**Hand-over after the customer visit**

The customer builds wafer tools that are pumped by cryopumps. They need a water-cooled helium compressor: a cabinet on wheels that feeds the cold heads with compressed helium, takes the gas back and also powers the cold heads. It runs day and night, unattended. They expect 1,500 a year.

- **Gas:** supply at 21 bar, return at 8 bar, at least 4 g/s on 50 Hz as well as 60 Hz. Nothing that could freeze in a cold head may get through. Whatever catches it is renewed on site every three years, without losing the charge. Everything that holds helium is proof-tested at 27.5 bar.
- **Gas connections:** 1/2 in self-sealing couplings, 1-20 thread. Staff read the charge at rest (about 17 bar) and top up through a 1/4 in flare, 45 degrees, 7/16-20.
- **Water:** 10 L/min at 10 to 32 °C and up to 6.9 bar, two 1/2 NPT female ports. It may go back at most 10 K warmer.
- **Mains:** three-phase, 380 to 415 V at 50 Hz or 460 V at 60 Hz, at most 12 A running.
- **Cold-head outlet:** ten-contact shell 18. Two phases of 145 V, 1.7 A each; 208 V, 1.9 A; 24 V, 4.2 A.
- **Space:** a bay 560 mm wide, 720 high and 660 deep, fittings included, hoses and cable not. Room air is 10 to 38 °C.
- **Handling:** at most 135 kg. It is rolled over door sills; reckon 1 g sideways. Before it goes into the bay, people put up to 30 kg on top. The mains cable may be pulled with 100 N.
- **Safety:** after a fault it stays off until someone resets it by hand. No live part within a finger's reach (IP20).
- **Cost:** under 3,500 euros at the works, tooling included.

# The design

**What the brief amounts to**

Helium at 8 bar absolute and 300 K weighs 1.28 g/L, so 4 g/s is 3.1 L/s at the inlet. A dry compression to 21 bar would heat the gas to 300 × (21/8)^0.4 = 441 K, or 168 °C, at best. The machine has to move that heat into water, keep its own oil out of the cold head and hold 27.5 bar.

**Compressing helium without cooking it**

1. **An oil-flooded scroll.** A piston machine's valves would open 58 times a second, 5.5 thousand million times in three years. A dry machine runs at 168 °C or more beside its motor. I choose a scroll with oil injected through a 1.6 mm jet. The oil carries off much of the heat and seals the gaps, and the price is the cleaning in decision 4.
2. **Displacement.** The wraps are 27 mm high at a pitch of 19 and orbit at a radius of 5, which gives about 71 cm³ a turn. At 3500 rpm that is 4.1 L/s or 5.3 g/s; at 2900 rpm it is 4.4 g/s. The gas takes 5.3 g/s × 5.19 J/gK × 141 K = 3.9 kW. The motor is rated at 13 N m, which is 4.8 kW at 3500 rpm.
3. **A welded shell.** An open motor needs a shaft seal that would leak helium for years. Motor and scroll therefore share one steel shell, 180 mm across with a wall of about 4 mm. Nobody can repair the pump in the field. Scrolls, frame and spider are iron castings; the shaft is 42CrMo4.

**Keeping oil out of the cold head**

4. **Three stages.** Wire mesh takes the bulk of the oil, a glass-fibre cartridge the mist, and 2.5 L of charcoal the vapour. The first two drain back through 0.6 and 0.4 mm jets behind strainers.
5. **An adsorber that comes out charged.** Only the charcoal is renewed. Its vessel has a self-sealing coupling at each end, and its foot slides under two tabs and takes one bolt. A brazed vessel would be cheaper, but changing it would empty the circuit.
6. **Vessel walls.** The large vessels are 127 mm tube with a 2.5 mm wall: 2.75 MPa × 124.5 / (2 × 2.5) = 68 MPa at proof pressure. Their dished heads are worse, about 100 MPa at the knuckle (2.75 × 120 × 1.5 / 5), in steel counted on for 140.

**Heat, water and pressure**

7. **One brazed plate exchanger.** It is rated at 6 kW and cools gas and oil in two circuits against the same water. With 5.5 kW into 10 L/min the water warms by 5500 / (0.167 × 4186) = 7.9 K.
8. **Guards.** A bypass valve opens at about 15 bar difference and a relief valve at 25 bar. An unload valve, open at rest, equalises both sides so that the motor starts light.

**Fitting the bay**

9. **Electrics on top.** The base is 498 mm wide and full. A transformer box 120 wide beside it makes 618, over the 560 allowed. On a tray round the pump's top, beside and behind it, both boxes keep the cabinet 645 high. Vessels and exchanger stand upright round the pump.
10. **Thirty kilos on the lid.** The hood's ribs rest on the boxes and on a slotted partition beside them, so most of the load goes straight into the tray. Over the pump three steel bridges, welded on the tray, stand under the ribs.
11. **Sills.** The pump stands on four rubber mounts. A loop in the discharge line lets it move, and an 8 mm pin in a grommet limits its sway. If the pin takes all of 43 kg at 1 g, it sees 422 N × 10 mm / 50 mm³ = 84 MPa. A diagonal on each side stops the frame racking fore and aft.

**Power for pump and cold head**

12. **Two cold-head phases from three.** A Scott pair of transformers makes them; two more transformers feed heater and logic. All have taps for the three mains voltages.
13. **Staying off.** Thermal switches, overload contact and pressure switch hold a guard relay. If it drops, it trips the main breaker, which only a hand can lift.

**What 1,500 a year pays for**

14. **Seven mouldings from five tools.** Hood, side covers, corner covers, rear cover and grille are ABS V0. Separate left and right covers would need two more moulds. The cost aim rules that out, so side and corner covers are symmetrical about their middle height and turn over to fit the other side.

**Making**

- *Frame and boxes:* steel sheet of 1 to 4 mm, lasered or punched, most of it folded, powder coated. Folds have an inside radius of one thickness. The lids of the two top boxes are aluminium.
- *Shells and heads:* sawn tube; blanks cut by laser and drawn. Each head laps its shell, which centres it and backs the seam.
- *Fittings:* turned and milled; brass for blocks and valve bodies, stainless steel for the couplings, whose union nut is zinc-plated steel.
- *Lines:* 22 stainless tubes, most of them bent, torch brazed except at the water connectors.
- *Motor:* stamped laminations, a cast aluminium cage and a wound stator.
- *Bought:* bearings, exchanger, solenoid valves, switches, gauge, transformers, breakers, water connectors, castors and mounts.

**Assembly**

1. Build the pump: stator, spider, shaft, frame, scrolls, then weld the heads.
2. Put castors, mounts, pump, exchanger, separators and accumulator on the base.
3. Braze the lines. Fit the bypass valve after the last braze, because it holds O-rings.
4. Fit gas panel, couplings, gauge and charge valve; proof-test, leak-test and fill.
5. Slide in the adsorber, tested and filled on its own, bolt it and tighten its union nut.
6. Add uprights with grille and corner covers, rear post, braces, tray and boxes.
7. Close with side covers, hood and rear cover.

**Check against the brief**

- *Flow, 4 g/s:* missed at 50 Hz by calculation; to be tested. The ideal figure at 50 Hz is 4.4 g/s, which leaves 9% for leakage. Unless oil fills them, the drain jets alone take 0.41 mm² × 1.9 g/s per mm² × 0.8 = 0.6 g/s. In a room at 38 °C the gas thins to 4.4 × 300 / 311 = 4.2 g/s, which leaves 5% even with the jets shut. They must be smaller and the wraps taller, with motor and exchanger to match; the sizes have to be worked out. At 60 Hz 5.3 × 300 / 311 − 0.6 = 4.5 g/s is left before leakage, to be tested too.
- *Pressures of 21 and 8 bar:* to be tested.
- *Clean gas, three-year interval:* to be tested.
- *Day and night, unattended:* not shown; the life of bearings and bush has to be worked out, then proved in a long run.
- *Renewal without losing the charge:* met by the self-sealing couplings. Six cover screws come out, not only the rear four, because a spanner reaches the union nut from the left side.
- *Proof pressure, 27.5 bar:* to be tested, with a plug in place of the relief valve, which opens at 25 bar; drawing thins the heads. At the usual 10% over its setting that valve holds 25 × 1.1 = 27.5 bar; one for 26 bar would hold 28.6.
- *Gas, charge, water and outlet connections:* met, with 1-20 couplings, a 7/16-20 flare at 45 degrees, 1/2 NPT ports and ten contacts in shell 18. Each female water port carries a male elbow, which can be unscrewed.
- *Charge reading:* met; the gauge goes to 28 bar, for 17 at rest.
- *Water, 10 K:* 7.9 K by calculation with the motor as drawn; to be worked out again for the stronger one. The 6.9 bar is met by rating, 10 bar for the elbows and 30 for the exchanger; cooling at 32 °C is to be tested.
- *Mains, 12 A:* by calculation at 460 V, 7.2 A for the motor as drawn and 2 A for the rest; to be worked out again for the stronger motor and measured at 50 Hz.
- *Cold-head supplies:* the transformers have the rating: 300 VA a phase for 247 (285 in the Scott main's primary), 425 for 395, 120 for 101. The heater's 2 A fuse does not surely: it carries 1.9 A, and has to be sized again for the heat in the box.
- *Bay, 560 × 720 × 660:* met. The cabinet is 504 wide with castors swung out, 645 high and 594 deep over the water elbows.
- *Room air up to 38 °C:* to be tested, above all in the transformer box.
- *Mass, 135 kg:* estimated at 106 kg with oil. Heavy transformers could bring it to 121. To be weighed.
- *30 kg on top:* missed by calculation in one strip of the tray; to be tested once that is stiffened. The partition sees 82 MPa if it carries everything. Over the pump the ribs would span 338 mm with nothing under them; the three bridges leave 88 mm at most. A bridge that carries everything at its worse rib bends with 294 N × 135 × 83 / 218 mm = 15.1 N m, which is 93 MPa in its web alone, 18 mm deep and 3 thick. Its rear foot then presses with 294 N × 135 / 218 = 182 N on a strip of the tray between two windows, 55 mm wide, 2 thick and 240 long. Under the middle bridge that strip sees 182 N × 240 mm / 8 / 36.7 mm³ = 149 MPa if its ends hold it stiffly, and more if they give. Its steel is counted on for 140, so it needs a folded edge before release. The other weak spot is the hood's slotted edge to the right of the last bridge, which has only one rib; whether it needs a second has to be worked out.
- *1 g sideways:* to be tested. Fore and aft the braces resist; across, only the folded posts. The stress in the braces' hooked ends and in the posts has to be worked out.
- *Cable pull, 100 N:* to be tested. The inlet bracket sees 91 MPa in bending. The tray's window ends short of its foot, which lies flat under the tray for 17 mm and is welded there; a window 15 mm longer would leave about 5 mm and a weak weld.
- *Staying off after a fault:* met by the circuit for heat, overload, low pressure and wrong phase order. After a power cut it starts again by itself, and a lost phase does not surely trip it; the customer has still to say whether these count as faults.
- *IP20:* to be tested. The widest ventilation slots are 10 mm.
- *Cost:* not costed; parts, work and tooling have to be added up against the 3,500 euros. Shared moulds and dieless sheet work serve it.

On an uneven floor a diagonal pair of castors can take half the machine each: 53 kg, or 76 kg if it weighs 121 kg and carries 30 kg on top. At the brief's limit it is (135 + 30) / 2 = 83 kg. Castors for 50 kg would be overloaded by the bare machine, so these are rated at 100 kg each.

Another stress stays open. The adsorber's inlet line is sprung to give its coupling 6.5 mm of stroke; I estimate 170 MPa in the tube, which yields at about 210 where brazing softens it, still to be tested. If it takes a set, the line needs a longer run.

The model that follows still has the jets, wraps, motor and exchanger that miss the flow at 50 Hz. Sizing them together comes next; that and the folded edge for the tray's strip hold up the release.

design.py (build123d, millimetres) builds the pieces and their assembly, and ends with product, the parts list, where each made piece names the folder of its shop programs. Part 1 of 7:

FILE: design.py
"""Water-cooled helium compressor for cryopumps: a scroll pump, its oil and gas circuits and two electrical boxes in a cabinet on castors."""
from math import asin, cos, hypot, radians, sin, sqrt, tan

from build123d import *


X, Y, Z = Vector(1, 0, 0), Vector(0, 1, 0), Vector(0, 0, 1)
ON = (Align.CENTER, Align.CENTER, Align.MIN)
SIDES = (-1, 1)
CLEAR = {3: 3.4, 4: 4.5, 5: 5.5, 6: 6.6, 8: 9, 10: 11}  # clearance holes
CLINCH_HOLE, STANDOFF_HOLE = {4: 5.4, 5: 6.4, 6: 8.75, 6.35: 8.75}, {3: 4.2, 5: 7.1}
BRAZE_GAP, PORT_DEEP = 0.1, 6  # on the diameter; the brazing sockets in blocks and manifolds
M3, M4, M5, M6, M8, M10, M12_FINE = (3, 0.5), (4, 0.7), (5, 0.8), (6, 1), (8, 1.25), (10, 1.5), (12, 1)
DRILL_POINT, JIG_POINT, CAST_DRAFT, MOULD_DRAFT, ROOT_R = 140, 118, 2, 0.6, 0.8

# Cabinet
WIDTH, DEPTH, HEIGHT = 495, 546, 645
HOOD_H, HOOD_WALL = 150, 3
HOOD_Z = HEIGHT - HOOD_H
HOOD_DRAFT = {"side": 1, "front": 6.5, "rear": 3.5}
HOOD_BROW_R, HOOD_EDGE_R, HOOD_REAR_R = 20, 9, 2
HOOD_WINDOW_W, HOOD_WINDOW_H = 453, 133
GROOVE_X, GROOVE_W, GROOVE_DEEP = 100.5, 6, 1.2
VENT_YS, VENT_COUNT, VENT_PITCH, VENT_W = (-160, 4.5, 169), 10, 9.65, 3
VENT_X, VENT_DROP = 158, 97  # inner end on the top, length down the side
HOOD_RIBS, HOOD_RIB_H, HOOD_RIB_T = [(-180, 2 * VENT_X - 10), (-78, WIDTH), (87, WIDTH), (190, 2 * VENT_X - 10)], 10, 1.8  # y and length; they rest on the electrical boxes
HOOD_SCREW_Z, HOOD_SCREW_YS = 511, (-210, 6.5, 223)
HOOD_SCREWS = [(-1, y) for y in HOOD_SCREW_YS] + [(1, y) for y in HOOD_SCREW_YS[:2]]  # side, y
LABEL_W, LABEL_H, LABEL_Z, FILM = 110, 117, 568, 0.25
COVER_HOLE = 7  # under the cup washers: room for the mouldings to shrink and grow
COVER_H, COVER_Z, COVER_WALL = 430, 278, 3.5  # height and middle of the corner covers
COVER_SEAM_Y, SIDE_END_Y, SIDE_LIP, LAP = -228, 271.5, 6, 6
CHEEK, CHEEK_Y, CHEEK_R = 12, COVER_SEAM_Y - LAP, 30  # toward the front the sides slant inward: degrees, where, blend
SIDE_H, SIDE_Z, SIDE_GROOVE_YS, SIDE_GROOVE_L = 419, 283, (-81, 107), 376
SIDE_SCREW_Y, SIDE_SCREW_ZS = 248.5, (SIDE_Z - 150, SIDE_Z + 150)
CORNER_X, CORNER_R, CORNER_NOSE_R, CORNER_WALL = 103, 10, 4, 3
CORNER_BOSSES = [(x, z) for x in (120, 222) for z in (-170, 170)]
GRILLE_Y, GRILLE_W, GRILLE_Z0, GRILLE_T = -261, 260, 67, 3
GRILLE_SLOT_W, GRILLE_SLOT_H, GRILLE_SLOTS, GRILLE_PITCH, GRILLE_MID, GRILLE_BAR = 193, 10, 26, 14.3, 289.5, 9
GRILLE_RIB, GRILLE_SPINE, GRILLE_DRAFT = 2.4, 2, 3  # the rim round the slots and the spine behind the bars
GRILLE_FIELD = (GRILLE_SLOTS - 1) * GRILLE_PITCH + GRILLE_SLOT_H + 2 * GRILLE_RIB
REAR_Y, RECESS_DEEP, RECESS_R = 273.5, 22, 2
REAR_OUTLINE = [(115, 61), (115, 484), (81, 484), (81, 441), (36, 441), (36, 495), (-98.5, 495), (-98.5, 529), (-225, 529), (-225, 494), (-241, 494), (-241, 61)]
RECESS_XS = [(-199, -164), (-4, -6), (75, 70)]  # each slope: at the face, at the floor
RECESS_ZS = [(120, 128), (411, 424), (473, 426)]
REAR_SLOT_X, REAR_SLOT_Z, REAR_SLOT_W, REAR_SLOT_H, REAR_SLOTS, REAR_PITCH = -58, 265, 100, 8, 19, 13.85
REAR_SCREWS = [(x, z) for x in (102, -225.5) for z in (93, 469.5)]
SUPPLY_HOLE, SUPPLY_HOLE_D = (-141.5, 400), 49

# Frame
CASTOR_H, CASTOR_D, CASTOR_W, CASTOR_TRAIL, CASTOR_PLATE, CASTOR_HOLES = 70, 50, 24, 23, 60, 48
CASTORS = [(x, y) for y in (-195, 195) for x in (-204, 204)]
CASTOR_STUDS = [(x + i * CASTOR_HOLES / 2, y + j * CASTOR_HOLES / 2) for i in SIDES for x, y in CASTORS for j in SIDES]
BASE_T, SHEET, THIN = 3, 2, 1
EDGE_BREAK = 0.3  # ground on the cut edges that a hand meets, where the piece is too large to tumble
COLLAR_H, TRAY_COLLAR_H = 1.5, 2  # with the sheet, each thread is 0.8 diameters long or more
DECK = CASTOR_H + BASE_T
FRAME_X, FRAME_FRONT, FRAME_REAR = WIDTH / 2 - COVER_WALL, GRILLE_Y + GRILLE_T, 267
FRONT_X, UPRIGHT_SIDE = 235, 50  # half the frame's width between the cheeks; the depth of an upright
TRAY_Z = 2 * COVER_Z - DECK
BASE_X, BASE_SIDE, BASE_END = 249, 17, 14  # half its width, and the height of its flanges
FRONT_FLANGE, FRONT_BOLT, REAR_FLANGE, REAR_BOLT = 26, 15, 40, 29  # flanges of the posts, and their bolts from the face
UPRIGHT_X, GAS_PANEL_X, REAR_POST_X = 104, 86, -208  # their inner edges
FRONT_BOLT_XS, GAS_BOLT_XS, POST_BOLT_XS = (125, 222), (110, 170), (-219,)
FRAME_BOLTS = [(s * x, FRAME_FRONT + FRONT_BOLT) for s in SIDES for x in FRONT_BOLT_XS] + [(x, FRAME_REAR - REAR_BOLT) for x in GAS_BOLT_XS + POST_BOLT_XS]
TRAY_REAR, TRAY_FLANGE, TRAY_WINDOWS = 262, 37, [(-95, 222, -213, 5), (-70, 170, 60, 185)]  # round the pump, and under the control box as far as the inlet bracket's foot
TAB_Y, TAB_W, TAB_L, TAB_APART, TAB_RISE = 79, 24, 22, 84, BASE_T + 0.6
BRACE_W, BRACE_T, BRACE_FRONT, BRACE_REAR = 30, 4, Vector(FRAME_X, -218, -180), Vector(FRAME_X, 248, 115)  # the right one's studs, heights from the posts' middle; the left one slopes the other way

# Gas panel
GAUGE, CHARGE_PORT, CHARGE_VALVE = Vector(200, FRAME_REAR, 429), Vector(152, FRAME_REAR, 438), Vector(152, FRAME_REAR, 385)
RETURN_PORT, WATER_IN, WATER_OUT = Vector(209, FRAME_REAR, 330), Vector(210, FRAME_REAR, 168), Vector(210, FRAME_REAR, 100)
GAUGE_D, GAUGE_SWEEP, GAUGE_PSI, CHARGE_PSI = 62, 270, 400, 230
DIAL_SCALES, DIAL_TICKS = [(21.5, 1, GAUGE_PSI, (41, 9)), (20.5, -1, 28 * 14.5, (57, 8))], [(1.6, 0.4), (3.2, 0.7)]  # psi outward, bar inward: radius, way, end in psi, fine and bold ticks
DIAL_RIVETS = (9, -15, 4)  # apart, from the arbor, head
POINTER_TURN = GAUGE_SWEEP * CHARGE_PSI / GAUGE_PSI
RATING_LABELS, RATING_W, RATING_H = [(192, 252), (192, 207)], 90, 44.5
G_QUARTER, NPT_HALF, FLARE_THREAD = (13.16, 1.337), (21.3, 1.814), (11.11, 1.27)  # G1/4, R1/4 and Rp1/4; 1/2 NPT; 7/16-20 UNF
COUPLING_THREAD, ADAPTER_THREAD = (25.4, 1.27), (24, 1.5)  # 1-20 UNEF of the 1/2 in self-sealing coupling; M24 x 1.5
COUPLING_NOSE, COUPLING_OUT, COUPLING_TAIL, COUPLING_END = 22, 30, 47.5, 62  # from the tip: hexagon, shoulder, body's end, adapter's end
COUPLING_AF, UNION_AF, POPPET_L, POPPET_LIFT, COUPLING_SPRING_L = 28.6, 30.16, 18, 7, 31  # hexagons 1-1/8 and 1-3/16 in
COUPLING_MOUTH, COUPLING_BORE, GASKET_T, GASKET_GROOVE = 15, 19, 2, (8.5, 11, 1.6)  # grooves in a face: inner and outer radius, depth
COUPLING_SEAT, POPPET_NECK = -4, (6, -5.5, -12)  # the neck: radius, from, to
ADAPTER_FACE, ADAPTER_FLOOR = -COUPLING_OUT - SHEET, -COUPLING_TAIL - 0.5
TAIL_THREAD_L, PILOT_D, ADAPTER_GROOVE = 10.5, 22, (12.5, -42.7, 2.7)  # a tail's pilot seals in the adapter's O-ring; groove: radius, z, width
KEEPER_D, KEEPER_T, KEEPER_AF = 42, 4, 29
ADAPTER_HEX, ADAPTER_BORES, POPPET_BORE, POPPET_PORTS = 19, (14, 10), 9, (5, -8.8)  # cross holes: diameter, z
POPPET_SKIRT, POPPET_CUP, MATED_LIFT = ADAPTER_FLOOR + POPPET_LIFT, 14, 6.5  # the skirt guides the poppet and stops it on the adapter
FEMALE_D, FEMALE_BORE, FEMALE_MOUTH, FEMALE_FACE, FEMALE_WALL = 23.8, 21, 11, 20.4, 4  # the female half's sleeve: outside, bore, mouth, sealing face, front wall
FEMALE_COLLAR, FEMALE_BARREL, FEMALE_END, FEMALE_GROOVE = (-18.5, -21.5), 20, -50, (9.3, -6, 2)  # its body; groove: radius, z, width
FEMALE_CUP, FEMALE_WEB, FEMALE_WAYS = 16, (-24, -32), (5.75, 6, 4, 13)  # ways through the web: circle, count, diameter, depth
PINTLE_HEAD, PINTLE_NECK, PINTLE_LAND, PINTLE_GROOVE, PINTLE_HOLES = (13, 1), 6.5, 2, (4.3, 2.8, 2), (5.5, 2, 2)  # its stem; holes for a pin spanner: apart, diameter, depth
UNION_ENDS, UNION_POCKET, UNION_RELIEF = (-25, 12), 24.15, (-2.8, 0)
WATER_HEX, ELBOW_OUT, ELBOW_ARM = 22, 45, 29
WATER_THREAD_L, WATER_BORE, ELBOW_IN = 17, 10.4, 13.5  # the elbow is made up three turns past hand tight, ASME B1.20.1
WATER_TAIL_THREAD, WATER_TAIL, WATER_TUBE_STOP = (19.05, 1.27), -32, -19  # 3/4-20 UNEF; behind the panel's face
WATER_LOCK_NUT, WATER_TUBE_NUT = (23.8, -SHEET - 6, -SHEET), (22.2, -42, -24.5)  # across flats, ends
GAUGE_BLOCK, VALVE_W, VALVE_WAY, GLAND_D, FLARE_BORE, CAP_SEAT = 30, 19, 3, 8, 3.5, 8
GAUGE_SQUARE, GAUGE_FACE, GAUGE_TIP, GAUGE_BRANCH, GAUGE_BACK = -29, -34, -44, -53, -60  # behind the panel's face; the square stands clear, so the taper seals
GAUGE_THREAD_END, GAUGE_CORE, GAUGE_FLOOR = GAUGE_TIP - 2, 11.8, -49
GAUGE_HOLE, GAUGE_SCREWS = GAUGE_D + 4, [Vector(s * 10.5, s * 10.5, GAUGE_FACE) for s in SIDES]  # the screws hold the block to its yoke
GAUGE_YOKE, GAUGE_YOKE_HOLE = (34, GAUGE_HOLE + 8), 16  # width and span; the hole passes the gauge's stem
VALVE_BACK, VALVE_OUTLET, VALVE_THREAD_END, GLAND_FLOOR = -32, -25, -8.5, 1
GAUGE_SOCKET, VALVE_SOCKET, ELBOW_SOCKET = GAUGE_BLOCK / 2 - PORT_DEEP, 4.5, 2.35  # floors of the side sockets from the axis
NEEDLE, STEM_THREAD_ZS, STEM_LAND, STEM_GROOVE = (4, -19, -14.5), (-7, 2.5), 5, (2.8, 7.5, 2.1)  # needle: diameter, tip, root; groove: radius, z, width
PACKING_MOUTH, KNOB_HUB, KNOB_SCREW = 7, 18, 21.5
ELBOW_W, ELBOW_FACE, CAP_AF, PACKING_AF = 12.7, 4, 14.3, 16
KNOB_D, KNOB_H, KNOB_OUT, KNOB_RIBS = 34, 9, 25, 40
STEM_THREAD, STEM_TURNS, VALVE_BRANCH, VALVE_NECK, VALVE_SEAT = (6, 0.75), 2, 12, 14, -16  # the branch lies behind the panel's face
STEM_FLAT, STEM_END, FLARE_TIP, CAP_MOUTH = (2.5, 19), 30, 16, 6  # the flat: from the axis, and where it begins

# Pump
PUMP = Vector(70, -115, 0)
SHELL_D, SHELL_WALL, SHELL_Z, SHELL_L, PUMP_HEAD_H = 180, 4, 135, 370, 48
SHELL_R = SHELL_D / 2 - SHELL_WALL
SHELL_SPIGOT, SHELL_LAP, HEAD_PLAY = 178, 8, 0.3  # each head slips over a turned step of the shell, which backs the seam
SHELL_LAND, SPIDER_R = 1, SHELL_R + 0.5  # the bore keeps a land between stator and frame; the stator passes the spider's seat
SHRINK = 0.05  # interference on the radius of what is shrunk into the shell
SHELL_PIN_D, SHELL_PIN_L, SHELL_PIN_ANGLES, FRAME_PIN_Z = 6, 10, (90, 210, 330), -19  # welded pins lock spider and frame in the shell
MOUNT_D, MOUNT_H, MOUNT_APART, FOOT_W, FOOT_T = 40, 30, 190, 224, 4
MOUNTS = [(PUMP.X + i * MOUNT_APART / 2, PUMP.Y + j * MOUNT_APART / 2) for i in SIDES for j in SIDES]
ORBIT, WRAP_PITCH, WRAP_H, FLANK_GAP, TIP_GAP = 5, 19, 27, 0.02, 0.04  # running, the scroll swings 0.015 outward in the play of bush and bearing, and an oil film seals the rest
WRAP_T = WRAP_PITCH / 2 - ORBIT - FLANK_GAP
WRAP_STEP, WRAP_INJECTION = 30, 20  # the involute is a chain of arcs of this many degrees; the arc at which oil enters
WRAP_BLEED, BLEED_ASIDE = 20, 4.5  # the bleed lies close outside the wrap, more than a turn from either end, so it meets closed pockets only
WRAP_ARCS, GROOVE_ARCS = (8, 32), (5, 33)  # orbiting wrap and fixed groove: 71 cm3 a turn at a volume ratio of 2; on both flanks a closed pocket always parts 21 bar from 8
SCROLL_Z, ORBIT_PLATE_R, ORBIT_PLATE_T, FIXED_H, FIXED_R, FIXED_FLANGE = 470, 67, 10, 44, 73.5, 14
SCROLL_BOLT_R, SCROLL_DOWELS, DOWEL_D, DOWEL_DEEP, GAS_NOTCHES, NOTCH_D, NOTCH_DEEP = 79.5, (90, 330), 5, 10, (150, 270), 40, 7
EYE_D, DISCHARGE_D, INJECTION_D, HUB_R, HUB_L, BUSH_D, PIN_D, PIN_NECK, PIN_RELIEF, PIN_FLAT = 14, 12, 6, 23, 32, 34, 30, 2.5, 0.8, 0.6
DOWEL_PLAY, PIN_PLAY, OIL_FEED_R, OLDHAM_JET = 0.02, 0.05, 10, 0.3  # oil is taken off over the crank pin and metered to the Oldham ring
KEY_R, KEY_L, KEY_W, KEY_H, KEY_PLAY, OLDHAM_W, OLDHAM_T, OLDHAM_Z = 55, 8, 8, 4.5, 0.06, 10, 8, 451
KEYWAY_R, KEYWAY_DEEP, KEYWAY_CORNER = KEY_R - ORBIT - KEY_L, 5, 3.5
FRAME_GRIP, FRAME_RIM, FRAME_ROOM, FRAME_FLOOR = 11, 27, ORBIT_PLATE_R + ORBIT + 0.5, OLDHAM_Z - SCROLL_Z - 0.05
THRUST_Z, THRUST_LAND, SEAL_GROOVE, SEAL_RING_H = -ORBIT_PLATE_T - 2 * TIP_GAP, (30, 44), (33, 37, 4.9), 2.5
FRAME_SKIN, SPIDER_SKIN = [(80, -30), (51.5, -32, 10), (50, -74)], [(80, 16), (78, 2, 4), (35, 2, 4), (34, 18)]  # left as cast
SPIDER_UNDER, SPIDER_TOP, SPIDER_LIP, SPIDER_WINDOWS = -6, 28, 23, (56.5, 6, 15)  # windows: circle, count, radius
SUCTION_PORT, SUCTION_PIPE_D, SUCTION_PIPE_Z, SUCTION_PIPE_L = Vector(-49, -29, 0), 22, 503, 62
SUCTION_PLAY, SUCTION_LEAD, SUCTION_GROOVE = 0.06, 0.8, (9.8, 3.5, 2.2)  # the pipe slips into the scroll on an O-ring; groove: radius, z, width
INJECTION_PIPE_D, INJECTION_SEAT_D, INJECTION_PIPE_Z, INJECTION_PIPE_L = 12, 10, 506, 64
CHECK_D, CHECK_FLOOR, CHECK_LIFT = 20, 4, 14
FILLER, FILLER_D, FILLER_L, LUG_W, LUG_H, LUG_T = Vector(34, 22, 560), 14, 20, 30, 36, 4
SNUBBER, SNUBBER_PIN = Vector(0, -114, 470), (8, 24)
MAIN_BEARING_Z, LOWER_BEARING_Z, SHAFT_Z, PIN_Z, PIN_L = 404, 171, 166, 426, 32
MAIN_BEARING, LOWER_BEARING = (40, 80, 18), (25, 52, 15)  # NU208 and 6205: bore, outside, width
MAIN_CIRCLIP, LOWER_CIRCLIP = (83.5, 70, 2.5), (55, 47, 2)  # DIN 472 for 80 and 52: groove, inside, thickness
PICKUP_D, PICKUP_MOUTH, PICKUP_L, PICKUP_SEAT, GALLERY_D, BEARING_FEED = 18, 8, 55, 15, 7.5, (1.5, 25)  # the lower bearing's oil hole: diameter, height on the shaft
GALLERY_FOOT, GALLERY_LEAN = Vector(ORBIT, 0, PICKUP_SEAT + 3), 1.5  # leaning outward, it raises oil 1.1 m at 2900 rpm, against a lift of 0.31
BUSH_FEED = (3, PIN_Z + PIN_L / 2 - SHAFT_Z)  # the cross hole to the pin's flat: diameter, height on the shaft
STACK_Z, STACK_L, STATOR_BORE, AIR_GAP, STATOR_SLOTS, ROTOR_BARS, ROTOR_BORE = 232, 110, 92, 0.5, 24, 28, 32
SLOT_MOUTH, SLOT_BACK, LINER_T, LINER_OUT, WEDGE_W, WEDGE_T = (2, 3.8), (19, 6), 0.25, 5, 7.6, 1  # a slot's corners: from the bore, from its middle
BAR_CORNERS = [(33, 1.6, 1.5), (44.7, 2.9, 2.3)]  # radius, half width, rounding: the teeth between the bars are parallel
STATOR_FLAT, END_RING_RS, END_RING_H = 3, (21, 45), 8
END_WINDING_R, END_WINDING_W, END_WINDING_H, END_WINDING_GAP = 65, 24, 30, LINER_OUT + 1
LAMINATION, SLOT_TURNS, WINDING_WIRE, MOTOR_AMPS = 0.5, 40, 1.06, 7.2  # 460 V 60 Hz in star gives 0.6 T in the gap and 1.6 T in teeth and yoke
WEIGHT_HUB, UPPER_WEIGHT, LOWER_WEIGHT = 7, (368, 25, 48.3, 36), (205, 12, 44, ROTOR_BORE)  # z, height, radius, bore; they balance the orbiting scroll in two planes
DISCHARGE_Z, SUMP_Z, TERMINAL_Z, STUB_END = 418, 125, 408, 106  # the stubs end this far from the axis
DISCHARGE_STUB, SUMP_STUB = (18, 46), (15, 24)  # diameter, length; the gas is drawn under the frame, well in from the oily wall
TERMINAL_BOX, TERMINAL_DEEP, TERMINAL_LIP, TERMINAL_SCREW, FEEDTHROUGH_D, FEEDTHROUGH_R, FEEDTHROUGH_PINS = 60, 36, 16, 39, 32, 7.8, (30, 270, 150)
TERMINAL_COLLAR, TERMINAL_PROUD, CLUSTER_ZS, CLUSTER_W, CLUSTER_NOSE = (42, 12), 4, (-14, -27), 26, 16  # collar: diameter, length
ENTRY_THREAD, ENTRY_AF, ENTRY_H, ENTRY_BORE = (16, 1.5), 19, 20, 8
THERMOSTAT_Z, THERMOSTAT_ANGLE, THERMOSTAT_BOSS, THERMOSTAT_STUD = STACK_Z + STACK_L + 10, 30, (16, 8), 6  # on the shell just over the stator; boss: diameter, length

# Vessels
VESSEL_WALL, HEAD_FLAT, VESSEL_FOOT, TEST_BAR = 2.5, 16, 10, 27.5
LARGE_D, LARGE_HEAD_H, SMALL_D, SMALL_HEAD_H = 127, 34, 88.9, 26
HEAD_LAP, HEAD_SEAT = 6, 0.5  # each head sits in a counterbore of its shell and backs the seam: depth, shoulder
VESSEL_Z = DECK + VESSEL_FOOT
ACCUMULATOR, ACCUMULATOR_L = Vector(70, 165, 0), 190
ACCUMULATOR_PORTS = {"return": Vector(15, 35, 0), "suction": Vector(15, -33, 0), "bypass": Vector(-30, -15, 0), "gauge": Vector(-20, 30, 0)}
BULK, BULK_L, BULK_INLET_Z, BULK_DRAIN, MESH_Z, MESH_H, MESH_D = Vector(-193, -68, 0), 195, 200, Vector(-27, 0, 0), 230, 40, 83
MIST, MIST_L, MIST_OUTLET, MIST_DRAIN = Vector(-125, -162, 0), 234, Vector(30, 25, 0), Vector(-47, 0, 0)  # the drain hangs midway between cartridge and wall
MIST_TOP = VESSEL_Z + 2 * LARGE_HEAD_H + MIST_L
CARTRIDGE_D, CARTRIDGE_L, SPIGOT_UP, SPIGOT_DOWN, SPIGOT_END, CARTRIDGE_THREAD = 72, 180, 12, 50, 64, (16, 1.5)
ADSORBER, ADSORBER_L, ADSORBER_INLET_Z, SUPPLY_Z = Vector(-137.5, 160, 0), 315, 127, 403.5
ADSORBER_REACH = 121  # from its axis to the tips of its couplings
ADSORBER_FOOT, ADSORBER_BOLT_Y = (124, -70, 88), 77  # width, front and rear edge
ADSORBER_SKIRT = (114.3, 3.6, 11.5)  # diameter, wall, height; it carries the pull of the supply line into the foot
BED_D, BED_Z, BED_H, PAD_T, SCREEN_T, SCREEN_PITCH, SCREEN_PLAY, PORE = 121, 157, 217, 10, 2, -BULK_DRAIN.X / 2, 0.4, 7
BED_TOP, ADSORBER_CROWN = BED_Z + BED_H + PAD_T + SCREEN_T, DECK + BASE_T + 2 * LARGE_HEAD_H + ADSORBER_L - VESSEL_WALL  # a spring between them keeps the charcoal packed

# Exchanger, valves and lines
EXCHANGER, EXCHANGER_W, EXCHANGER_H, EXCHANGER_T = Vector(189, 55, 307), 76, 310, 78  # the middle of its front
EXCHANGER_ACROSS, EXCHANGER_ALONG, EXCHANGER_STUB, EXCHANGER_STUDS = 42, 278, 15, (-70, 70)
BRACKET_Y = EXCHANGER.Y + EXCHANGER_T
BRACKET_DEEP, BRACKET_FEET = 50, [(16, -14), (-21, 26)]  # its flange; the bolts of toe and heel
BRACKET_BOLTS = [(EXCHANGER.X + x, BRACKET_Y + y) for x, y in BRACKET_FEET]
MANIFOLD_W, MANIFOLD_L, MANIFOLD_WAY, SMALL_WAY = 30, 140, 6, 4  # ways: the drillings behind large and small ports
DRAIN_SPIGOT, DRAIN_BODY, BULK_JET, MIST_JET, INJECTION_JET = 8, (12, 10), 0.6, 0.4, 1.6  # body: diameter, length
STRAINER_D, STRAINER_L = 19, 60
HIGH_SIDE, LOW_SIDE = Vector(-55, 45, 280), Vector(-220, 45, 280)  # the feet of the two manifolds
BYPASS_UP, PRESSURE_UP, UNLOAD_UP, RELIEF_UP, DRAIN_UPS = 25, 58, 75, 110, (95, 122)
RELIEF_STEM, RELIEF_SEAL = 12, (18, 14, 1.5)  # copper, DIN 7603: outside, bore, thickness
HIGH_GALLERY, LOW_GALLERY = (10, 0), (8, BYPASS_UP - 5)  # diameter, lower end
STAND_W, STAND_DEEP, STAND_FOOT, STAND_FEET = 34, 45, 28, [(-3, -14), (-1, 32)]
STAND_SCREWS = [Vector(-9.5, MANIFOLD_W / 2, z) for z in (48, 92)]
BRIDGE = HIGH_SIDE.X - LOW_SIDE.X - MANIFOLD_W
STAND_BOLTS = [(m.X + x, m.Y + MANIFOLD_W / 2 + y) for m in (HIGH_SIDE, LOW_SIDE) for x, y in STAND_FEET]
BYPASS_SEAT, BYPASS_LIFT, BYPASS_SPRING, BYPASS_GROOVES = 20, 3, (30, 108), (32, 102)
BYPASS_BORE, BYPASS_GUIDE, BYPASS_THREAD, BYPASS_LOCK, SEAT_GROOVE = 18, 13, (20, 1), 58.5, (3.1, 5, 1.2)
BYPASS_NECK_R, BYPASS_R, INLET_END, INLET_THREAD_ZS, OUTLET_THREAD_ZS, OUTLET_FLOOR = 11, 13.4, 63, (42, 54), (77, 91), 117
BYPASS_FLANGE, FLANGE_GROOVE, FLANGE_SCREWS = 6, (4.5, 6.5, 1.15), [(i * 11, j * 11) for i in SIDES for j in SIDES]  # each end is screwed to its manifold over an O-ring
SLEEVE_ENDS, SLEEVE_THREAD_ZS, SLEEVE_GROOVE, BYPASS_NOSE, BYPASS_TAIL = (28, 112), [(44, 56), (88, 75)], (7.8, 2.2), (5.5, 8), 55  # groove: radius, width; nose: radius, length
SLEEVE_HEX = (24, 66, 73)  # flats, from, to
BYPASS_THROAT, BYPASS_CUPS, BYPASS_PORTS = 5, (10.8, 11.5), (2.5, BYPASS_SEAT + 4.8)  # the spring's cups in poppet and sleeve
CHECK_COIL, BYPASS_COIL, BED_COIL = (0.6, 7.8, 10, 27), (1.6, 10.4, 30, 102), (3, 30, 7, 95)  # springs: wire, outside, active coils, free length
COUPLING_COIL, FEMALE_COIL = (1.2, 13, 8, 44), (1.5, 15, 5, 35)
SOLENOID_L, FILTER_D, FILTER_L, ORIFICE_L, SOCKET = 44, 38, 110, 32, 10
SOLENOID_SEAT, SOLENOID_TOP, COIL_Z, PLUNGER_D, PLUNGER_L, PLUNGER_LIFT = 5, 50, 14, 10, 23, 2.5
SOLENOID_FOOT, SOLENOID_HOLES = 9, [Vector(s * 7, s * 7, 0) for s in SIDES]  # its underside from the axis, and the tapped holes there
OIL_RISER, FILTER_Z = Vector(168, -22, 0), 205
OIL_VALVE = Vector(200, -86, TRAY_Z + SHEET + BASE_T + SOLENOID_FOOT)  # on its plate, valve and lines first resonate near 130 Hz; the pump shakes at 48 to 58
VALVE_PLATE, VALVE_PLATE_SCREWS = (-14, 39, 66), [(OIL_VALVE.X + 30, OIL_VALVE.Y + s * 25) for s in SIDES]  # its edges from the valve, and its length
CLIP_T, CLIP_W, CLIP_SCREW = 1, 15, 30  # the filter's clip: band, and its screw from the axis
FILTER_CLIP, FILTER_STAND = OIL_RISER + Z * (FILTER_Z + FILTER_L / 2), OIL_RISER + Vector(FILTER_D / 2 + CLIP_T, -CLIP_SCREW, DECK)
FILTER_STAND_W, FILTER_FEET = 38, [(-s * 9, 16) for s in SIDES]
FILTER_BOLTS = [(FILTER_STAND.X + y, FILTER_STAND.Y - x) for x, y in FILTER_FEET]
DECK_BOLTS = BRACKET_BOLTS + STAND_BOLTS + FILTER_BOLTS
TUBE_CLAMP_HALF, TUBE_CLAMP_APART = (30, 42, 16.5), 26  # DIN 3015-1, group 2
TUBE_CLAMP = Vector(-75, 12, DECK + TUBE_CLAMP_HALF[2])  # on the long run of the cooled gas line
TUBE_CLAMP_BOLTS = [(TUBE_CLAMP.X, TUBE_CLAMP.Y + s * TUBE_CLAMP_APART / 2) for s in SIDES]
LEVELS = {"return": 400, "suction": 440, "suction loop": 612, "discharge loop": 160, "transfer": 440, "clean gas": 460, "adsorber": 215, "adsorber loop": 360, "bypass": 450, "injection": 602, "gauge": 465}  # z of the level runs
LANES = {"suction": -12, "discharge down": -175, "discharge up": -90, "adsorber": -58, "sump": 14, "oil jog": -50, "injection": -182, "water drop": 176, "water out": 213}  # y of the risers
DIP_ENDS = {"accumulator": 322, "suction": 105, "transfer": 320, "clean gas": 365, "bulk drain": 98, "mist drain": 102}  # z of the tubes' ends in the vessels
OIL_LINK, OIL_SWITCH_Z, HELIUM_SWITCH_Z = 20, 400, 395
QUARTER, THREE_EIGHTHS, HALF, THREE_QUARTERS = (6.35, 0.9, 13), (9.53, 0.9, 19), (12.7, 0.9, 25), (19.05, 1.2, 38)  # tubes: outside, wall, bend radius
HEAVY_WALL = (10, 2.5, 20)  # it carries the charge port and its hose

# Electrical boxes
BOX_Z, BOX_H, BOX_REAR, BOX_LIP, LIP_SCREW = TRAY_Z + SHEET, 146, 260, 21, 13.5
BOX_FLOOR = BOX_Z + SHEET
CONTROL_BOX, SUPPLY_BOX = (-110, 231, 20), (-231, -111, -232)  # left, right, front
MAIN_BREAKER, MAIN_POLE, MAIN_WINDOW, MAIN_THROW = Vector(-4, BOX_REAR, 549), 26.4, (102.5, 56), 70
CONTROL_BREAKER, CONTROL_POLE, CONTROL_WINDOW, CONTROL_THROW = Vector(175.5, BOX_REAR, 553), 19, (57, 32), 60
MAIN_SCREWS, CONTROL_SCREWS = (79.2, 70), (38, 50)
MAIN_COVER, MAIN_COVER_TAB, CONTROL_COVER, TOGGLE_GUARD, COVER_STAND = (-86, 84.5, 488, 592), (37, 79, 473), (96, 77), (62, 8), 7
BREAKER_COVER_SCREWS = [(63, 507), (-73.5, 507), (215, 553), (136, 553)]
HOUR_METER, LAMP = Vector(176, BOX_REAR, 607.5), Vector(103, BOX_REAR, 608)
METER_WINDOW = (45.3, 22.4)  # IEC 61554 cut-out for 48 x 24
OUTLET, REMOTE = Vector(-197, BOX_REAR, 606), Vector(-141, BOX_REAR, 556)
OUTLET_SHELL, REMOTE_SHELL = (28.6, 35, 27), (31.75, 38, 29.4)  # MIL-DTL-5015 shells 18 and 20: thread, flange, holes apart
OUTLET_ROWS, REMOTE_ROWS, CONTACT_PITCH, CUP_END = (3, 4, 3), (3, 4, 4, 3), 5.6, -19
INLET, INLET_TILT, INLET_W, MAINS_D = Vector(60, 254, 465), 50, 44, 10
INLET_WAY = Vector(0, cos(radians(INLET_TILT)), -sin(radians(INLET_TILT)))
MAINS_END, MAINS_OUT = Vector(71, 305, 396), Vector(-0.2, -0.5, 0.85)
# Inside the boxes
MAINS_HOLE, MAINS_STRIP, EARTH_RING = (60, 240), Vector(62, 232, 560), SHEET + 4.7  # an earth ring lies between two nuts
EARTH_STUDS = [(88, 222), (-88, 192), (215, 160), (200, 114), (-88, 212), (-145, 226), (-190, 226)]  # mains, motor, frame, 24 V return, both ends of the link between the boxes, outlet
TRAY_STUD, TRAY_STUD_HOLE = (215, 90), 20  # the frame's earth stud stands through the control box's floor
MAIN_BODY, CONTROL_BODY, STUD_INSET = (100, 63), (63.5, 47), 12  # height and depth of the breakers
BOX_SCREWS = [(-92, 48), (215, 48), (-92, 232), (215, 190), (-218, -120), (-124, -120), (-218, 205), (-124, 205)]
BOX_VENT, VENT_ROWS, PARTITION_FLANGE = (4, 45, 14), (40, 105), 14  # slots: width, height, pitch; air enters by the lower row and leaves by the upper
HOOD_BRIDGE_XS, HOOD_BRIDGE_FLANGE, HOOD_BRIDGE_DEEP = (-20, 38, 136), 18, 18  # clear of the suction loop, the snubber and the way of the terminal lid
RAIL, RAIL_L = Vector(0, 95, BOX_FLOOR), 190
RAIL_SCREWS = [(RAIL.X + s * (RAIL_L / 2 - 7), RAIL.Y) for s in SIDES]
CONTACTOR, OVERLOAD, MONITOR, TERMINAL = (45, 85, 97, 51, 4), (45, 70, 75, 40, 4), (22.5, 80, 85, 45, 3), (5.2, 48, 42, 33)  # width, height, depth, nose, terminals a side
RAIL_XS = {"overload": -41, "contactor": 4.5, "monitor": 38.5, "terminals": 57.75, "stops": (-68.5, 70.5)}
BOARD, BOARD_W, BOARD_D, BOARD_T = Vector(150, 165, BOX_Z + 10), 100, 80, 1.6
BOARD_HOLES = [(BOARD.X + i * (BOARD_W / 2 - 5), BOARD.Y + j * (BOARD_D / 2 - 5)) for i in SIDES for j in SIDES]
COLD_HEAD_CORE, HEATER_CORE, LOGIC_CORE, CONTROL_CORE = (114, 45), (114, 64), (84, 45), (78, 36)  # EI laminations: width, stack; at 50 Hz, 1.4 T and 3 A/mm2 they give 300, 425, 120 and 75 VA
STRIP_PITCH, PRIMARY_WAYS, SCOTT_WAYS = 7.5, 4, 7  # terminals of a tapped primary, and of the Scott main's
SUPPLY_MID = (SUPPLY_BOX[0] + SUPPLY_BOX[1]) / 2
TRANSFORMERS = {"Cold head transformer-1": (COLD_HEAD_CORE, (SUPPLY_MID, -168)), "Teaser transformer-1": (COLD_HEAD_CORE, (SUPPLY_MID, -72)),
                "Heater transformer-1": (HEATER_CORE, (SUPPLY_MID, 34)), "Logic transformer-1": (LOGIC_CORE, (SUPPLY_MID, 132)), "Control transformer-1": (CONTROL_CORE, (150, 74))}
TRANSFORMER_SCREWS = [(x + i * core[0] * 5 / 12, y + j * (core[1] / 2 + 8)) for core, (x, y) in TRANSFORMERS.values() for i in SIDES for j in SIDES]
RELAY, RELAY_H, RELAY_TABS = Vector(SUPPLY_MID, 190, BOX_FLOOR), 36, (12, 16)  # the pitch of its tabs: three poles and the coil, in two rows
RELAY_SCREWS = [(RELAY.X + s * 30, RELAY.Y) for s in SIDES]
FLOOR_SCREWS = TRANSFORMER_SCREWS + RELAY_SCREWS + RAIL_SCREWS
GROMMET_HOLE, GROMMET_BORE, GROMMETS = 20, 11.5, [(90, 508), (-88, 508)]  # x, z in the control box's front wall
TIES = {  # adhesive tie mounts: what they stick on, where, and the way of the wires
    **{name: ("Control chassis", Vector(x, y, BOX_FLOOR), way) for name, x, y, way in (
        ("motor", -88, 140, Y), ("feed 1", 25, 153, X), ("feed 2", -55, 153, X), ("remote 1", 10, 174, X), ("remote 2", -65, 174, X),
        ("board", 86, 126, Y), ("wall", 88, 66, Y), ("starter 1", 45, 35, X), ("starter 2", -12, 35, X), ("tap", 80, 196, X), ("auxiliary", 84, 162, X))},
    **{name: ("Top tray", Vector(x, 25, TRAY_Z), X) for name, x in (("tray 1", 0), ("tray 2", -105), ("tray 3", -172))}}
POST_W, POST_FOOT, POST_H, POST_EYE, POST_APART = 12, 30, 130, (6, 122), 100  # steel posts hold the supply box's bundles clear of the warm cores; eye: diameter, height
TIE_POSTS = {f"{side} {k}": (s, y) for side, s in (("primary", 1), ("secondary", -1)) for k, y in enumerate((-24, 88), 1)}


# Features and placing

def along(point, way=Z, across=None):
    """A place whose z axis points along way; on upright faces its y axis points up."""
    way = Vector(way)
    return Location(Plane(Vector(point), across or (X if abs(way.Z) > 0.999 else Z.cross(way)), way))


def polar(radius, angle):
    return Vector(radius * cos(radians(angle)), radius * sin(radians(angle)), 0)


def block(x0, x1, y0, y1, z0, z1, mode=Mode.ADD):
    with Locations(((x0 + x1) / 2, (y0 + y1) / 2, (z0 + z1) / 2)):
        Box(abs(x1 - x0), abs(y1 - y0), abs(z1 - z0), mode=mode)


def boss(points, way, d, length, mode=Mode.ADD):
    with Locations(*[along(point, way) for point in points]):
        Cylinder(d / 2, length, align=ON, mode=mode)


def drill(points, way, d, depth):
    boss(points, way, d, depth, Mode.SUBTRACT)


def drill_point(d, angle=DRILL_POINT):
    return d / 2 / tan(radians(angle / 2))


def drill_size(d):
    return round(20 * d) / 20


def blind(points, way, d, depth, angle=DRILL_POINT):
    """Holes that end in the drill's point."""
    drill(points, way, d, depth)
    with Locations(*[along(Vector(point) + way * depth, way) for point in points]):
        Cone(d / 2, 0, drill_point(d, angle), align=ON, mode=Mode.SUBTRACT)


def thread(male, size, z0, z1, at=(0, 0, 0), way=Z):
    return {"male": male, "d": size[0], "pitch": size[1], "from": Vector(at) + way * z0, "to": Vector(at) + way * z1}


def tap(threads):
    """Blind tapped holes, drilled two pitches deeper than their threads."""
    for hole in threads:
        run = hole["to"] - hole["from"]
        blind([hole["from"]], run.normalized(), drill_size(hole["d"] - hole["pitch"]), run.length + 2 * hole["pitch"])
        drill([hole["from"]], run.normalized(), hole["d"], run.length)


def collars(threads):
    """Tapped holes in sheet, each with a collar drawn out of the far side."""
    for hole in threads:
        run = hole["to"] - hole["from"]
        boss([hole["from"]], run.normalized(), hole["d"] + SHEET, run.length)
        drill([hole["from"]], run.normalized(), hole["d"], run.length)


def outline(points, plane=Plane.XY):
    """A face from its corners; on a plane, a third number rounds that corner."""
    face = Face(Wire.make_polygon([corner[:2] if isinstance(corner, tuple) else corner for corner in points]))
    for u, v, radius in [corner for corner in points if isinstance(corner, tuple) and len(corner) > 2]:
        face = face.fillet_2d(radius, [face.vertices().sort_by_distance((u, v))[0]])
    return plane * face


def turn(profile, mode=Mode.ADD):
    """Revolves a closed profile of (radius, z) about z."""
    revolve(outline(profile, Plane.XZ), Axis.Z, mode=mode)


def ring_groove(groove, z, way):
    inner, outer, deep = groove
    turn([(inner, z), (outer, z), (outer, z + way * deep), (inner, z + way * deep)], Mode.SUBTRACT)


def bore(*steps):
    """A stepped bore on the z axis; each step is (diameter, from, to)."""
    for d, z0, z1 in steps:
        drill([(0, 0, min(z0, z1))], Z, d, abs(z1 - z0))


def square(flats, z0, z1):
    block(-flats / 2, flats / 2, -flats / 2, flats / 2, z0, z1)


def hexagon(flats, z0, z1):
    with BuildPart() as bar:
        with BuildSketch(Plane.XY.offset(z0)):
            RegularPolygon(flats / 2, 6, major_radius=False)
        extrude(amount=z1 - z0)
        face, past, drop = 0.48 * flats, 0.6 * flats, 0.07 * flats
        turn([(0, z0), (face, z0), (past, z0 + drop), (past, z1 - drop), (face, z1), (0, z1)], Mode.INTERSECT)
    add(bar.part)


def pad(plane, places, size, amount, radius=0, mode=Mode.ADD):
    """Rectangles on a plane, extruded along its normal."""
    with BuildSketch(plane) as sketch:
        with Locations(*places):
            RectangleRounded(*size, radius) if radius else Rectangle(*size)
    extrude(sketch.sketch, amount, mode=mode)


def window(plane, places, size, amount, radius=0):
    pad(plane, places, size, amount, radius, Mode.SUBTRACT)


def row(middle, pitch, count):
    return [middle + (k - (count - 1) / 2) * pitch for k in range(count)]


def strip(points, t, plane):
    """The section of a bent strip about its middle line; the inside radius is one thickness."""
    with BuildSketch(plane) as section:
        with BuildLine():
            middle = FilletPolyline(*points, radius=1.5 * t)
        trace(middle.edges(), line_width=t)
    return section.sketch


def pan(x0, x1, y0, y1, t, left=0, right=0, front=0, back=0, lip=0):
    """Sheet on z = 0 with flanges folded up to these outside heights, corners open; lip turns each flange inward again, or outward if negative."""
    xa, xb, ya, yb = x0 + 2 * t * bool(left), x1 - 2 * t * bool(right), y0 + 2 * t * bool(front), y1 - 2 * t * bool(back)
    with BuildPart() as sheet:
        block(xa, xb, ya, yb, 0, t)
        for height, edge, inward, plane, way in ((left, x0, 1, Plane.XZ.offset(-ya), Y * (yb - ya)), (right, x1, -1, Plane.XZ.offset(-ya), Y * (yb - ya)),
                                                 (front, y0, 1, Plane.YZ.offset(xa), X * (xb - xa)), (back, y1, -1, Plane.YZ.offset(xa), X * (xb - xa))):
            if height:
                top = [(t / 2, height - t / 2), (lip, height - t / 2)] if lip else [(t / 2, height)]
                line = [(edge + inward * u, z) for u, z in [(3 * t, t / 2), (t / 2, t / 2), *top]]
                extrude(strip(line, t, plane), way.length, dir=way.normalized())
    return sheet.part


def ring(outside, inside, length):
    with BuildPart() as part:
        Cylinder(outside / 2, length, align=ON)
        bore((inside, 0, length))
    return part.part


def coil(spring, fitted):
    wire, outside = spring[:2]
    return ring(outside, outside - 2 * wire, fitted)


def tube_shell(d, wall, length, ports):
    """The cylinder of a vessel; ports are (height, way, hole)."""
    with BuildPart() as shell:
        add(ring(d, d - 2 * wall, length))
        for z, way, hole in ports:
            drill([Z * z], way, hole, d)
    return shell.part


def crown_radius(d, height):
    """Crown and knuckle radius of a dished head, the angle at which they meet, and the height of the crown's centre."""
    knuckle = round(0.13 * d)
    return d, knuckle, asin((d / 2 - knuckle) / (d - knuckle)), height - sqrt(d ** 2 - HEAD_FLAT ** 2)

def dome(d, height, less=0):
    """The solid under a dished head's outside, or so much less all round."""
    crown, knuckle, angle, centre = crown_radius(d, height)
    skirt = centre + (crown - knuckle) * cos(angle)
    meet = ((crown - less) * sin(angle), centre + (crown - less) * cos(angle))
    flat = (sqrt((crown - less) ** 2 - (height - less - centre) ** 2), height - less)
    with BuildPart() as solid:
        with BuildSketch(Plane.XZ):
            with BuildLine():
                Polyline(flat, (0, height - less), (0, 0), (d / 2 - less, 0), (d / 2 - less, skirt))
                RadiusArc((d / 2 - less, skirt), meet, less - knuckle)
                RadiusArc(meet, flat, less - crown)
            make_face()
        revolve(axis=Axis.Z)
    return solid.part


def dished_head(d, wall, height, ports, side_ports=()):
    """A torispherical head with a small flat, its rim on z = 0; ports are (place, hole), those in its skirt (height, way, hole)."""
    with BuildPart() as head:
        add(dome(d, height))
        add(dome(d, height, wall), mode=Mode.SUBTRACT)
        for place, hole in ports:
            drill([place], Z, hole, height)
        for z, way, hole in side_ports:
            drill([Z * z], way, hole, d)
    return head.part


# Covers

def hood_edge(face, z, inset=0):
    """How far that face of the hood stands from the middle, z above its rim."""
    return (WIDTH if face == "side" else DEPTH) / 2 - inset - z * tan(radians(HOOD_DRAFT[face]))


def cheek(y):
    """How far the sides have drawn in there."""
    return (CHEEK_Y - y) * tan(radians(CHEEK))


def hood_body(inset):
    top = HOOD_H - inset
    with BuildPart() as body:
        with BuildSketch(Plane.YZ) as side:
            Polygon((-hood_edge("front", 0, inset), 0), (hood_edge("rear", 0, inset), 0), (hood_edge("rear", top, inset), top), (-hood_edge("front", top, inset), top), align=None)
            fillet(side.vertices().group_by(Axis.Y)[-1].sort_by(Axis.X)[0], HOOD_BROW_R - inset)
        extrude(amount=WIDTH, both=True)
        with BuildSketch(Plane.XZ):
            Polygon(*[(s * hood_edge("side", z, inset), z) for s, z in ((-1, -1), (1, -1), (1, top + 1), (-1, top + 1))], align=None)
        extrude(amount=DEPTH, both=True, mode=Mode.INTERSECT)
        for s in SIDES:
            foot, crease = Vector(s * WIDTH / 2, CHEEK_Y, 0), Vector(-s * tan(radians(HOOD_DRAFT["side"])), tan(radians(HOOD_DRAFT["front"])), 1)
            split(bisect_by=Plane(foot, z_dir=polar(s, -90 - s * CHEEK).cross(crease)).offset(inset))
            fillet(body.edges().sort_by_distance(foot + crease * top / 2)[0], CHEEK_R - inset)
        fillet(body.faces().sort_by(Axis.Z)[-1].edges().filter_by(Axis.Y), HOOD_EDGE_R - inset)
        fillet([e for e in body.faces().sort_by(Axis.Y)[-1].edges() if e.center().Z > 1], ROOT_R if inset else HOOD_REAR_R)
    return body.part


def hood_window():
    """The opening in the hood's rear through which the electrical boxes show."""
    with BuildPart() as room:
        with BuildSketch(Plane.XZ.offset(-BOX_REAR)) as opening:
            Trapezoid(HOOD_WINDOW_W + 1.5, HOOD_WINDOW_H, 90 - MOULD_DRAFT, align=ON[1:])
            fillet(opening.vertices().group_by(Axis.Y)[-1], 5)
        extrude(amount=-20)
    return room.part


def label_place():
    """The middle of the hood's front, in the hood's own frame."""
    rise, lean = LABEL_Z - HOOD_Z, radians(HOOD_DRAFT["front"])
    return along((0, -hood_edge("front", rise), rise), (0, -cos(lean), sin(lean)))


def hood_rib(plane, length):
    """It hangs from the plane's origin, drafted, with round roots."""
    root = HOOD_RIB_T / 2
    half = [(root - HOOD_RIB_H * tan(radians(MOULD_DRAFT)), -HOOD_RIB_H), (root, 0, ROOT_R), (HOOD_WALL, 0), (HOOD_WALL, 1)]
    extrude(outline(half + [(-u, *rest) for u, *rest in half[::-1]], plane), length / 2, both=True, mode=Mode.SUBTRACT)


def make_hood():
    with BuildPart() as room:
        add(hood_body(HOOD_WALL))
        for y, length in HOOD_RIBS:
            hood_rib(Plane((0, y, HOOD_H - HOOD_WALL), Y, X), length)
        for s in SIDES:
            hood_rib(Plane((s * GROOVE_X, 0, HOOD_H - HOOD_WALL), X, -Y), DEPTH)
    with BuildPart() as hood:
        add(hood_body(0))
        add(room.part, mode=Mode.SUBTRACT)
        radius = (GROOVE_W ** 2 / 4 + GROOVE_DEEP ** 2) / (2 * GROOVE_DEEP)
        proud = radius - GROOVE_DEEP
        for s in SIDES:
            with BuildLine() as line:
                FilletPolyline(*[(s * GROOVE_X, -hood_edge("front", z, -proud), z) for z in (-5, HOOD_H + proud)], (s * GROOVE_X, DEPTH / 2, HOOD_H + proud), radius=HOOD_BROW_R + proud)
            with BuildSketch(Plane(line.wire() @ 0, X, line.wire() % 0)):
                Circle(radius)
            sweep(mode=Mode.SUBTRACT)
        slots = [(s * WIDTH / 2, y) for s in SIDES for middle in VENT_YS for y in row(middle, VENT_PITCH, VENT_COUNT)]
        window(Plane.XY.offset(HOOD_H - VENT_DROP), slots, (WIDTH - 2 * VENT_X, VENT_W), VENT_DROP + 1)
        add(hood_window(), mode=Mode.SUBTRACT)
        window(Plane(label_place()), [(0, 0)], (LABEL_W + 1.5, LABEL_H + 1.5), -FILM, 1)
        for s, y in HOOD_SCREWS:
            drill([(s * WIDTH / 2, y, HOOD_SCREW_Z - HOOD_Z)], X * -s, COVER_HOLE, 2 * HOOD_WALL)
    return hood.part


def make_front_label():
    with BuildPart() as label:
        pad(Plane.XY, [(0, 0)], (LABEL_W, LABEL_H), FILM, 1)
    return label.part


def make_rating_label():
    with BuildPart() as label:
        pad(Plane.XY, [(0, 0)], (RATING_W, RATING_H), FILM, 2)
    return label.part


def make_side_cover():
    """Outer face on x = 0. It stands on the base and laps behind the corner cover; either way up it fits the other side."""
    tongue = COVER_WALL - 1.6
    with BuildPart() as cover:
        with BuildSketch():
            Polygon((0, COVER_SEAM_Y + 0.8), (0, SIDE_END_Y - 0.1), (-SIDE_LIP, SIDE_END_Y), (-SIDE_LIP, SIDE_END_Y - COVER_WALL), (-COVER_WALL, SIDE_END_Y - COVER_WALL),
                    (-COVER_WALL, COVER_SEAM_Y - LAP + 0.5), (-tongue, COVER_SEAM_Y - LAP + 0.5), (-tongue, COVER_SEAM_Y + 0.8), align=None)
        extrude(amount=SIDE_H / 2, both=True)
        with BuildSketch(Plane.YZ):
            with Locations(*[(y, 0) for y in SIDE_GROOVE_YS]):
                Rectangle(GROOVE_W, SIDE_GROOVE_L)
        extrude(amount=-GROOVE_DEEP, taper=45, mode=Mode.SUBTRACT)
        drill([(0, SIDE_SCREW_Y, z - SIDE_Z) for z in SIDE_SCREW_ZS], -X, COVER_HOLE, COVER_WALL)
    return cover.part


def make_corner_cover():
    """The right-hand cover about its middle height; turned over it is the left-hand one."""
    front, lean = -DEPTH / 2, tan(radians(0.5))
    with BuildPart() as cover:
        for less, mode in ((0, Mode.ADD), (CORNER_WALL, Mode.SUBTRACT)):
            with BuildSketch() as plan:
                nose, side, face = CORNER_X + less, WIDTH / 2 - less, front + less
                Polygon((nose + (COVER_SEAM_Y - front) * lean, face), (side - cheek(face), face), (side - 0.1, CHEEK_Y), (side, COVER_SEAM_Y), (nose, COVER_SEAM_Y), align=None)
                fillet(plan.vertices().group_by(Axis.Y)[0].sort_by(Axis.X)[-1], CORNER_R - less)
                fillet(plan.vertices().group_by(Axis.Y)[0].sort_by(Axis.X)[0], CORNER_NOSE_R - less)
            extrude(amount=COVER_H / 2, both=True, mode=mode)
        block(0, CORNER_X + 2 * CORNER_WALL, GRILLE_Y, COVER_SEAM_Y, -COVER_H, COVER_H, Mode.SUBTRACT)  # the return ends on the grille
        rebate = [(FRAME_X, COVER_SEAM_Y), (FRAME_X, COVER_SEAM_Y - LAP), (WIDTH / 2 - 1.8, COVER_SEAM_Y - LAP), (WIDTH / 2 - 1.7, COVER_SEAM_Y)]  # for the side cover
        extrude(outline(rebate), COVER_H, both=True, mode=Mode.SUBTRACT)
        with Locations(*[along((x, front + CORNER_WALL, z), Y) for x, z in CORNER_BOSSES]):
            Cone(4.5, 4.3, FRAME_FRONT - front - CORNER_WALL, align=ON)
            Cone(1.55, 1.7, FRAME_FRONT - front - CORNER_WALL, align=ON, mode=Mode.SUBTRACT)
        fillet([e for e in cover.edges().filter_by(GeomType.CIRCLE) if e.is_closed and e.center().Y < GRILLE_Y], ROOT_R)
    return cover.part


def grille_spine():
    """The rib behind the bars. The mould's halves shut on each other in line with its flanks, so these lean as much as the slots' walls."""
    with BuildPart() as spine:
        with BuildSketch(Plane.XY.offset(GRILLE_MID - COVER_Z)):
            Trapezoid(GRILLE_T, GRILLE_BAR, 90 - GRILLE_DRAFT, align=ON[1:])
        extrude(amount=(GRILLE_FIELD - GRILLE_RIB) / 2, both=True)
    return spine.part


def spine_notches():
    """The room in each slot that lies before the grille's spine."""
    deep = GRILLE_BAR - GRILLE_SPINE
    flank, end = deep * tan(radians(GRILLE_DRAFT)), deep * tan(radians(2 * GRILLE_DRAFT))
    with BuildPart() as room:
        with Locations(*[(-GRILLE_T / 2, 0, z - GRILLE_SLOT_H / 2) for z in row(GRILLE_MID - COVER_Z, GRILLE_PITCH, GRILLE_SLOTS)]):
            Wedge(GRILLE_T, deep, GRILLE_SLOT_H, flank, end, GRILLE_T - flank, GRILLE_SLOT_H - end, align=None)
    return room.part


def make_grille():
    """Face on y = 0. Its margins lie behind the corner covers and hang on their bosses."""
    with BuildPart() as grille:
        block(-GRILLE_W / 2, GRILLE_W / 2, 0, GRILLE_T, GRILLE_Z0 - COVER_Z, COVER_H / 2)
        middle = Plane((0, 0, GRILLE_MID - COVER_Z), X, Y)
        with BuildSketch(middle):
            Rectangle(GRILLE_SLOT_W + 2 * GRILLE_RIB, GRILLE_FIELD)
        extrude(amount=GRILLE_BAR, taper=1)
        fillet(grille.faces().filter_by(Axis.Y).sort_by(Axis.Y)[1].inner_wires()[0].edges(), ROOT_R)
        with BuildSketch(middle):
            with GridLocations(0, GRILLE_PITCH, 1, GRILLE_SLOTS):
                RectangleRounded(GRILLE_SLOT_W, GRILLE_SLOT_H, ROOT_R)
        extrude(amount=GRILLE_BAR, taper=-GRILLE_DRAFT, mode=Mode.SUBTRACT)
        add(grille_spine())
        add(spine_notches(), mode=Mode.SUBTRACT)
        drill([(s * x, 0, z) for s in SIDES for x, z in CORNER_BOSSES[:2]], Y, 9.2, GRILLE_T)
    return grille.part
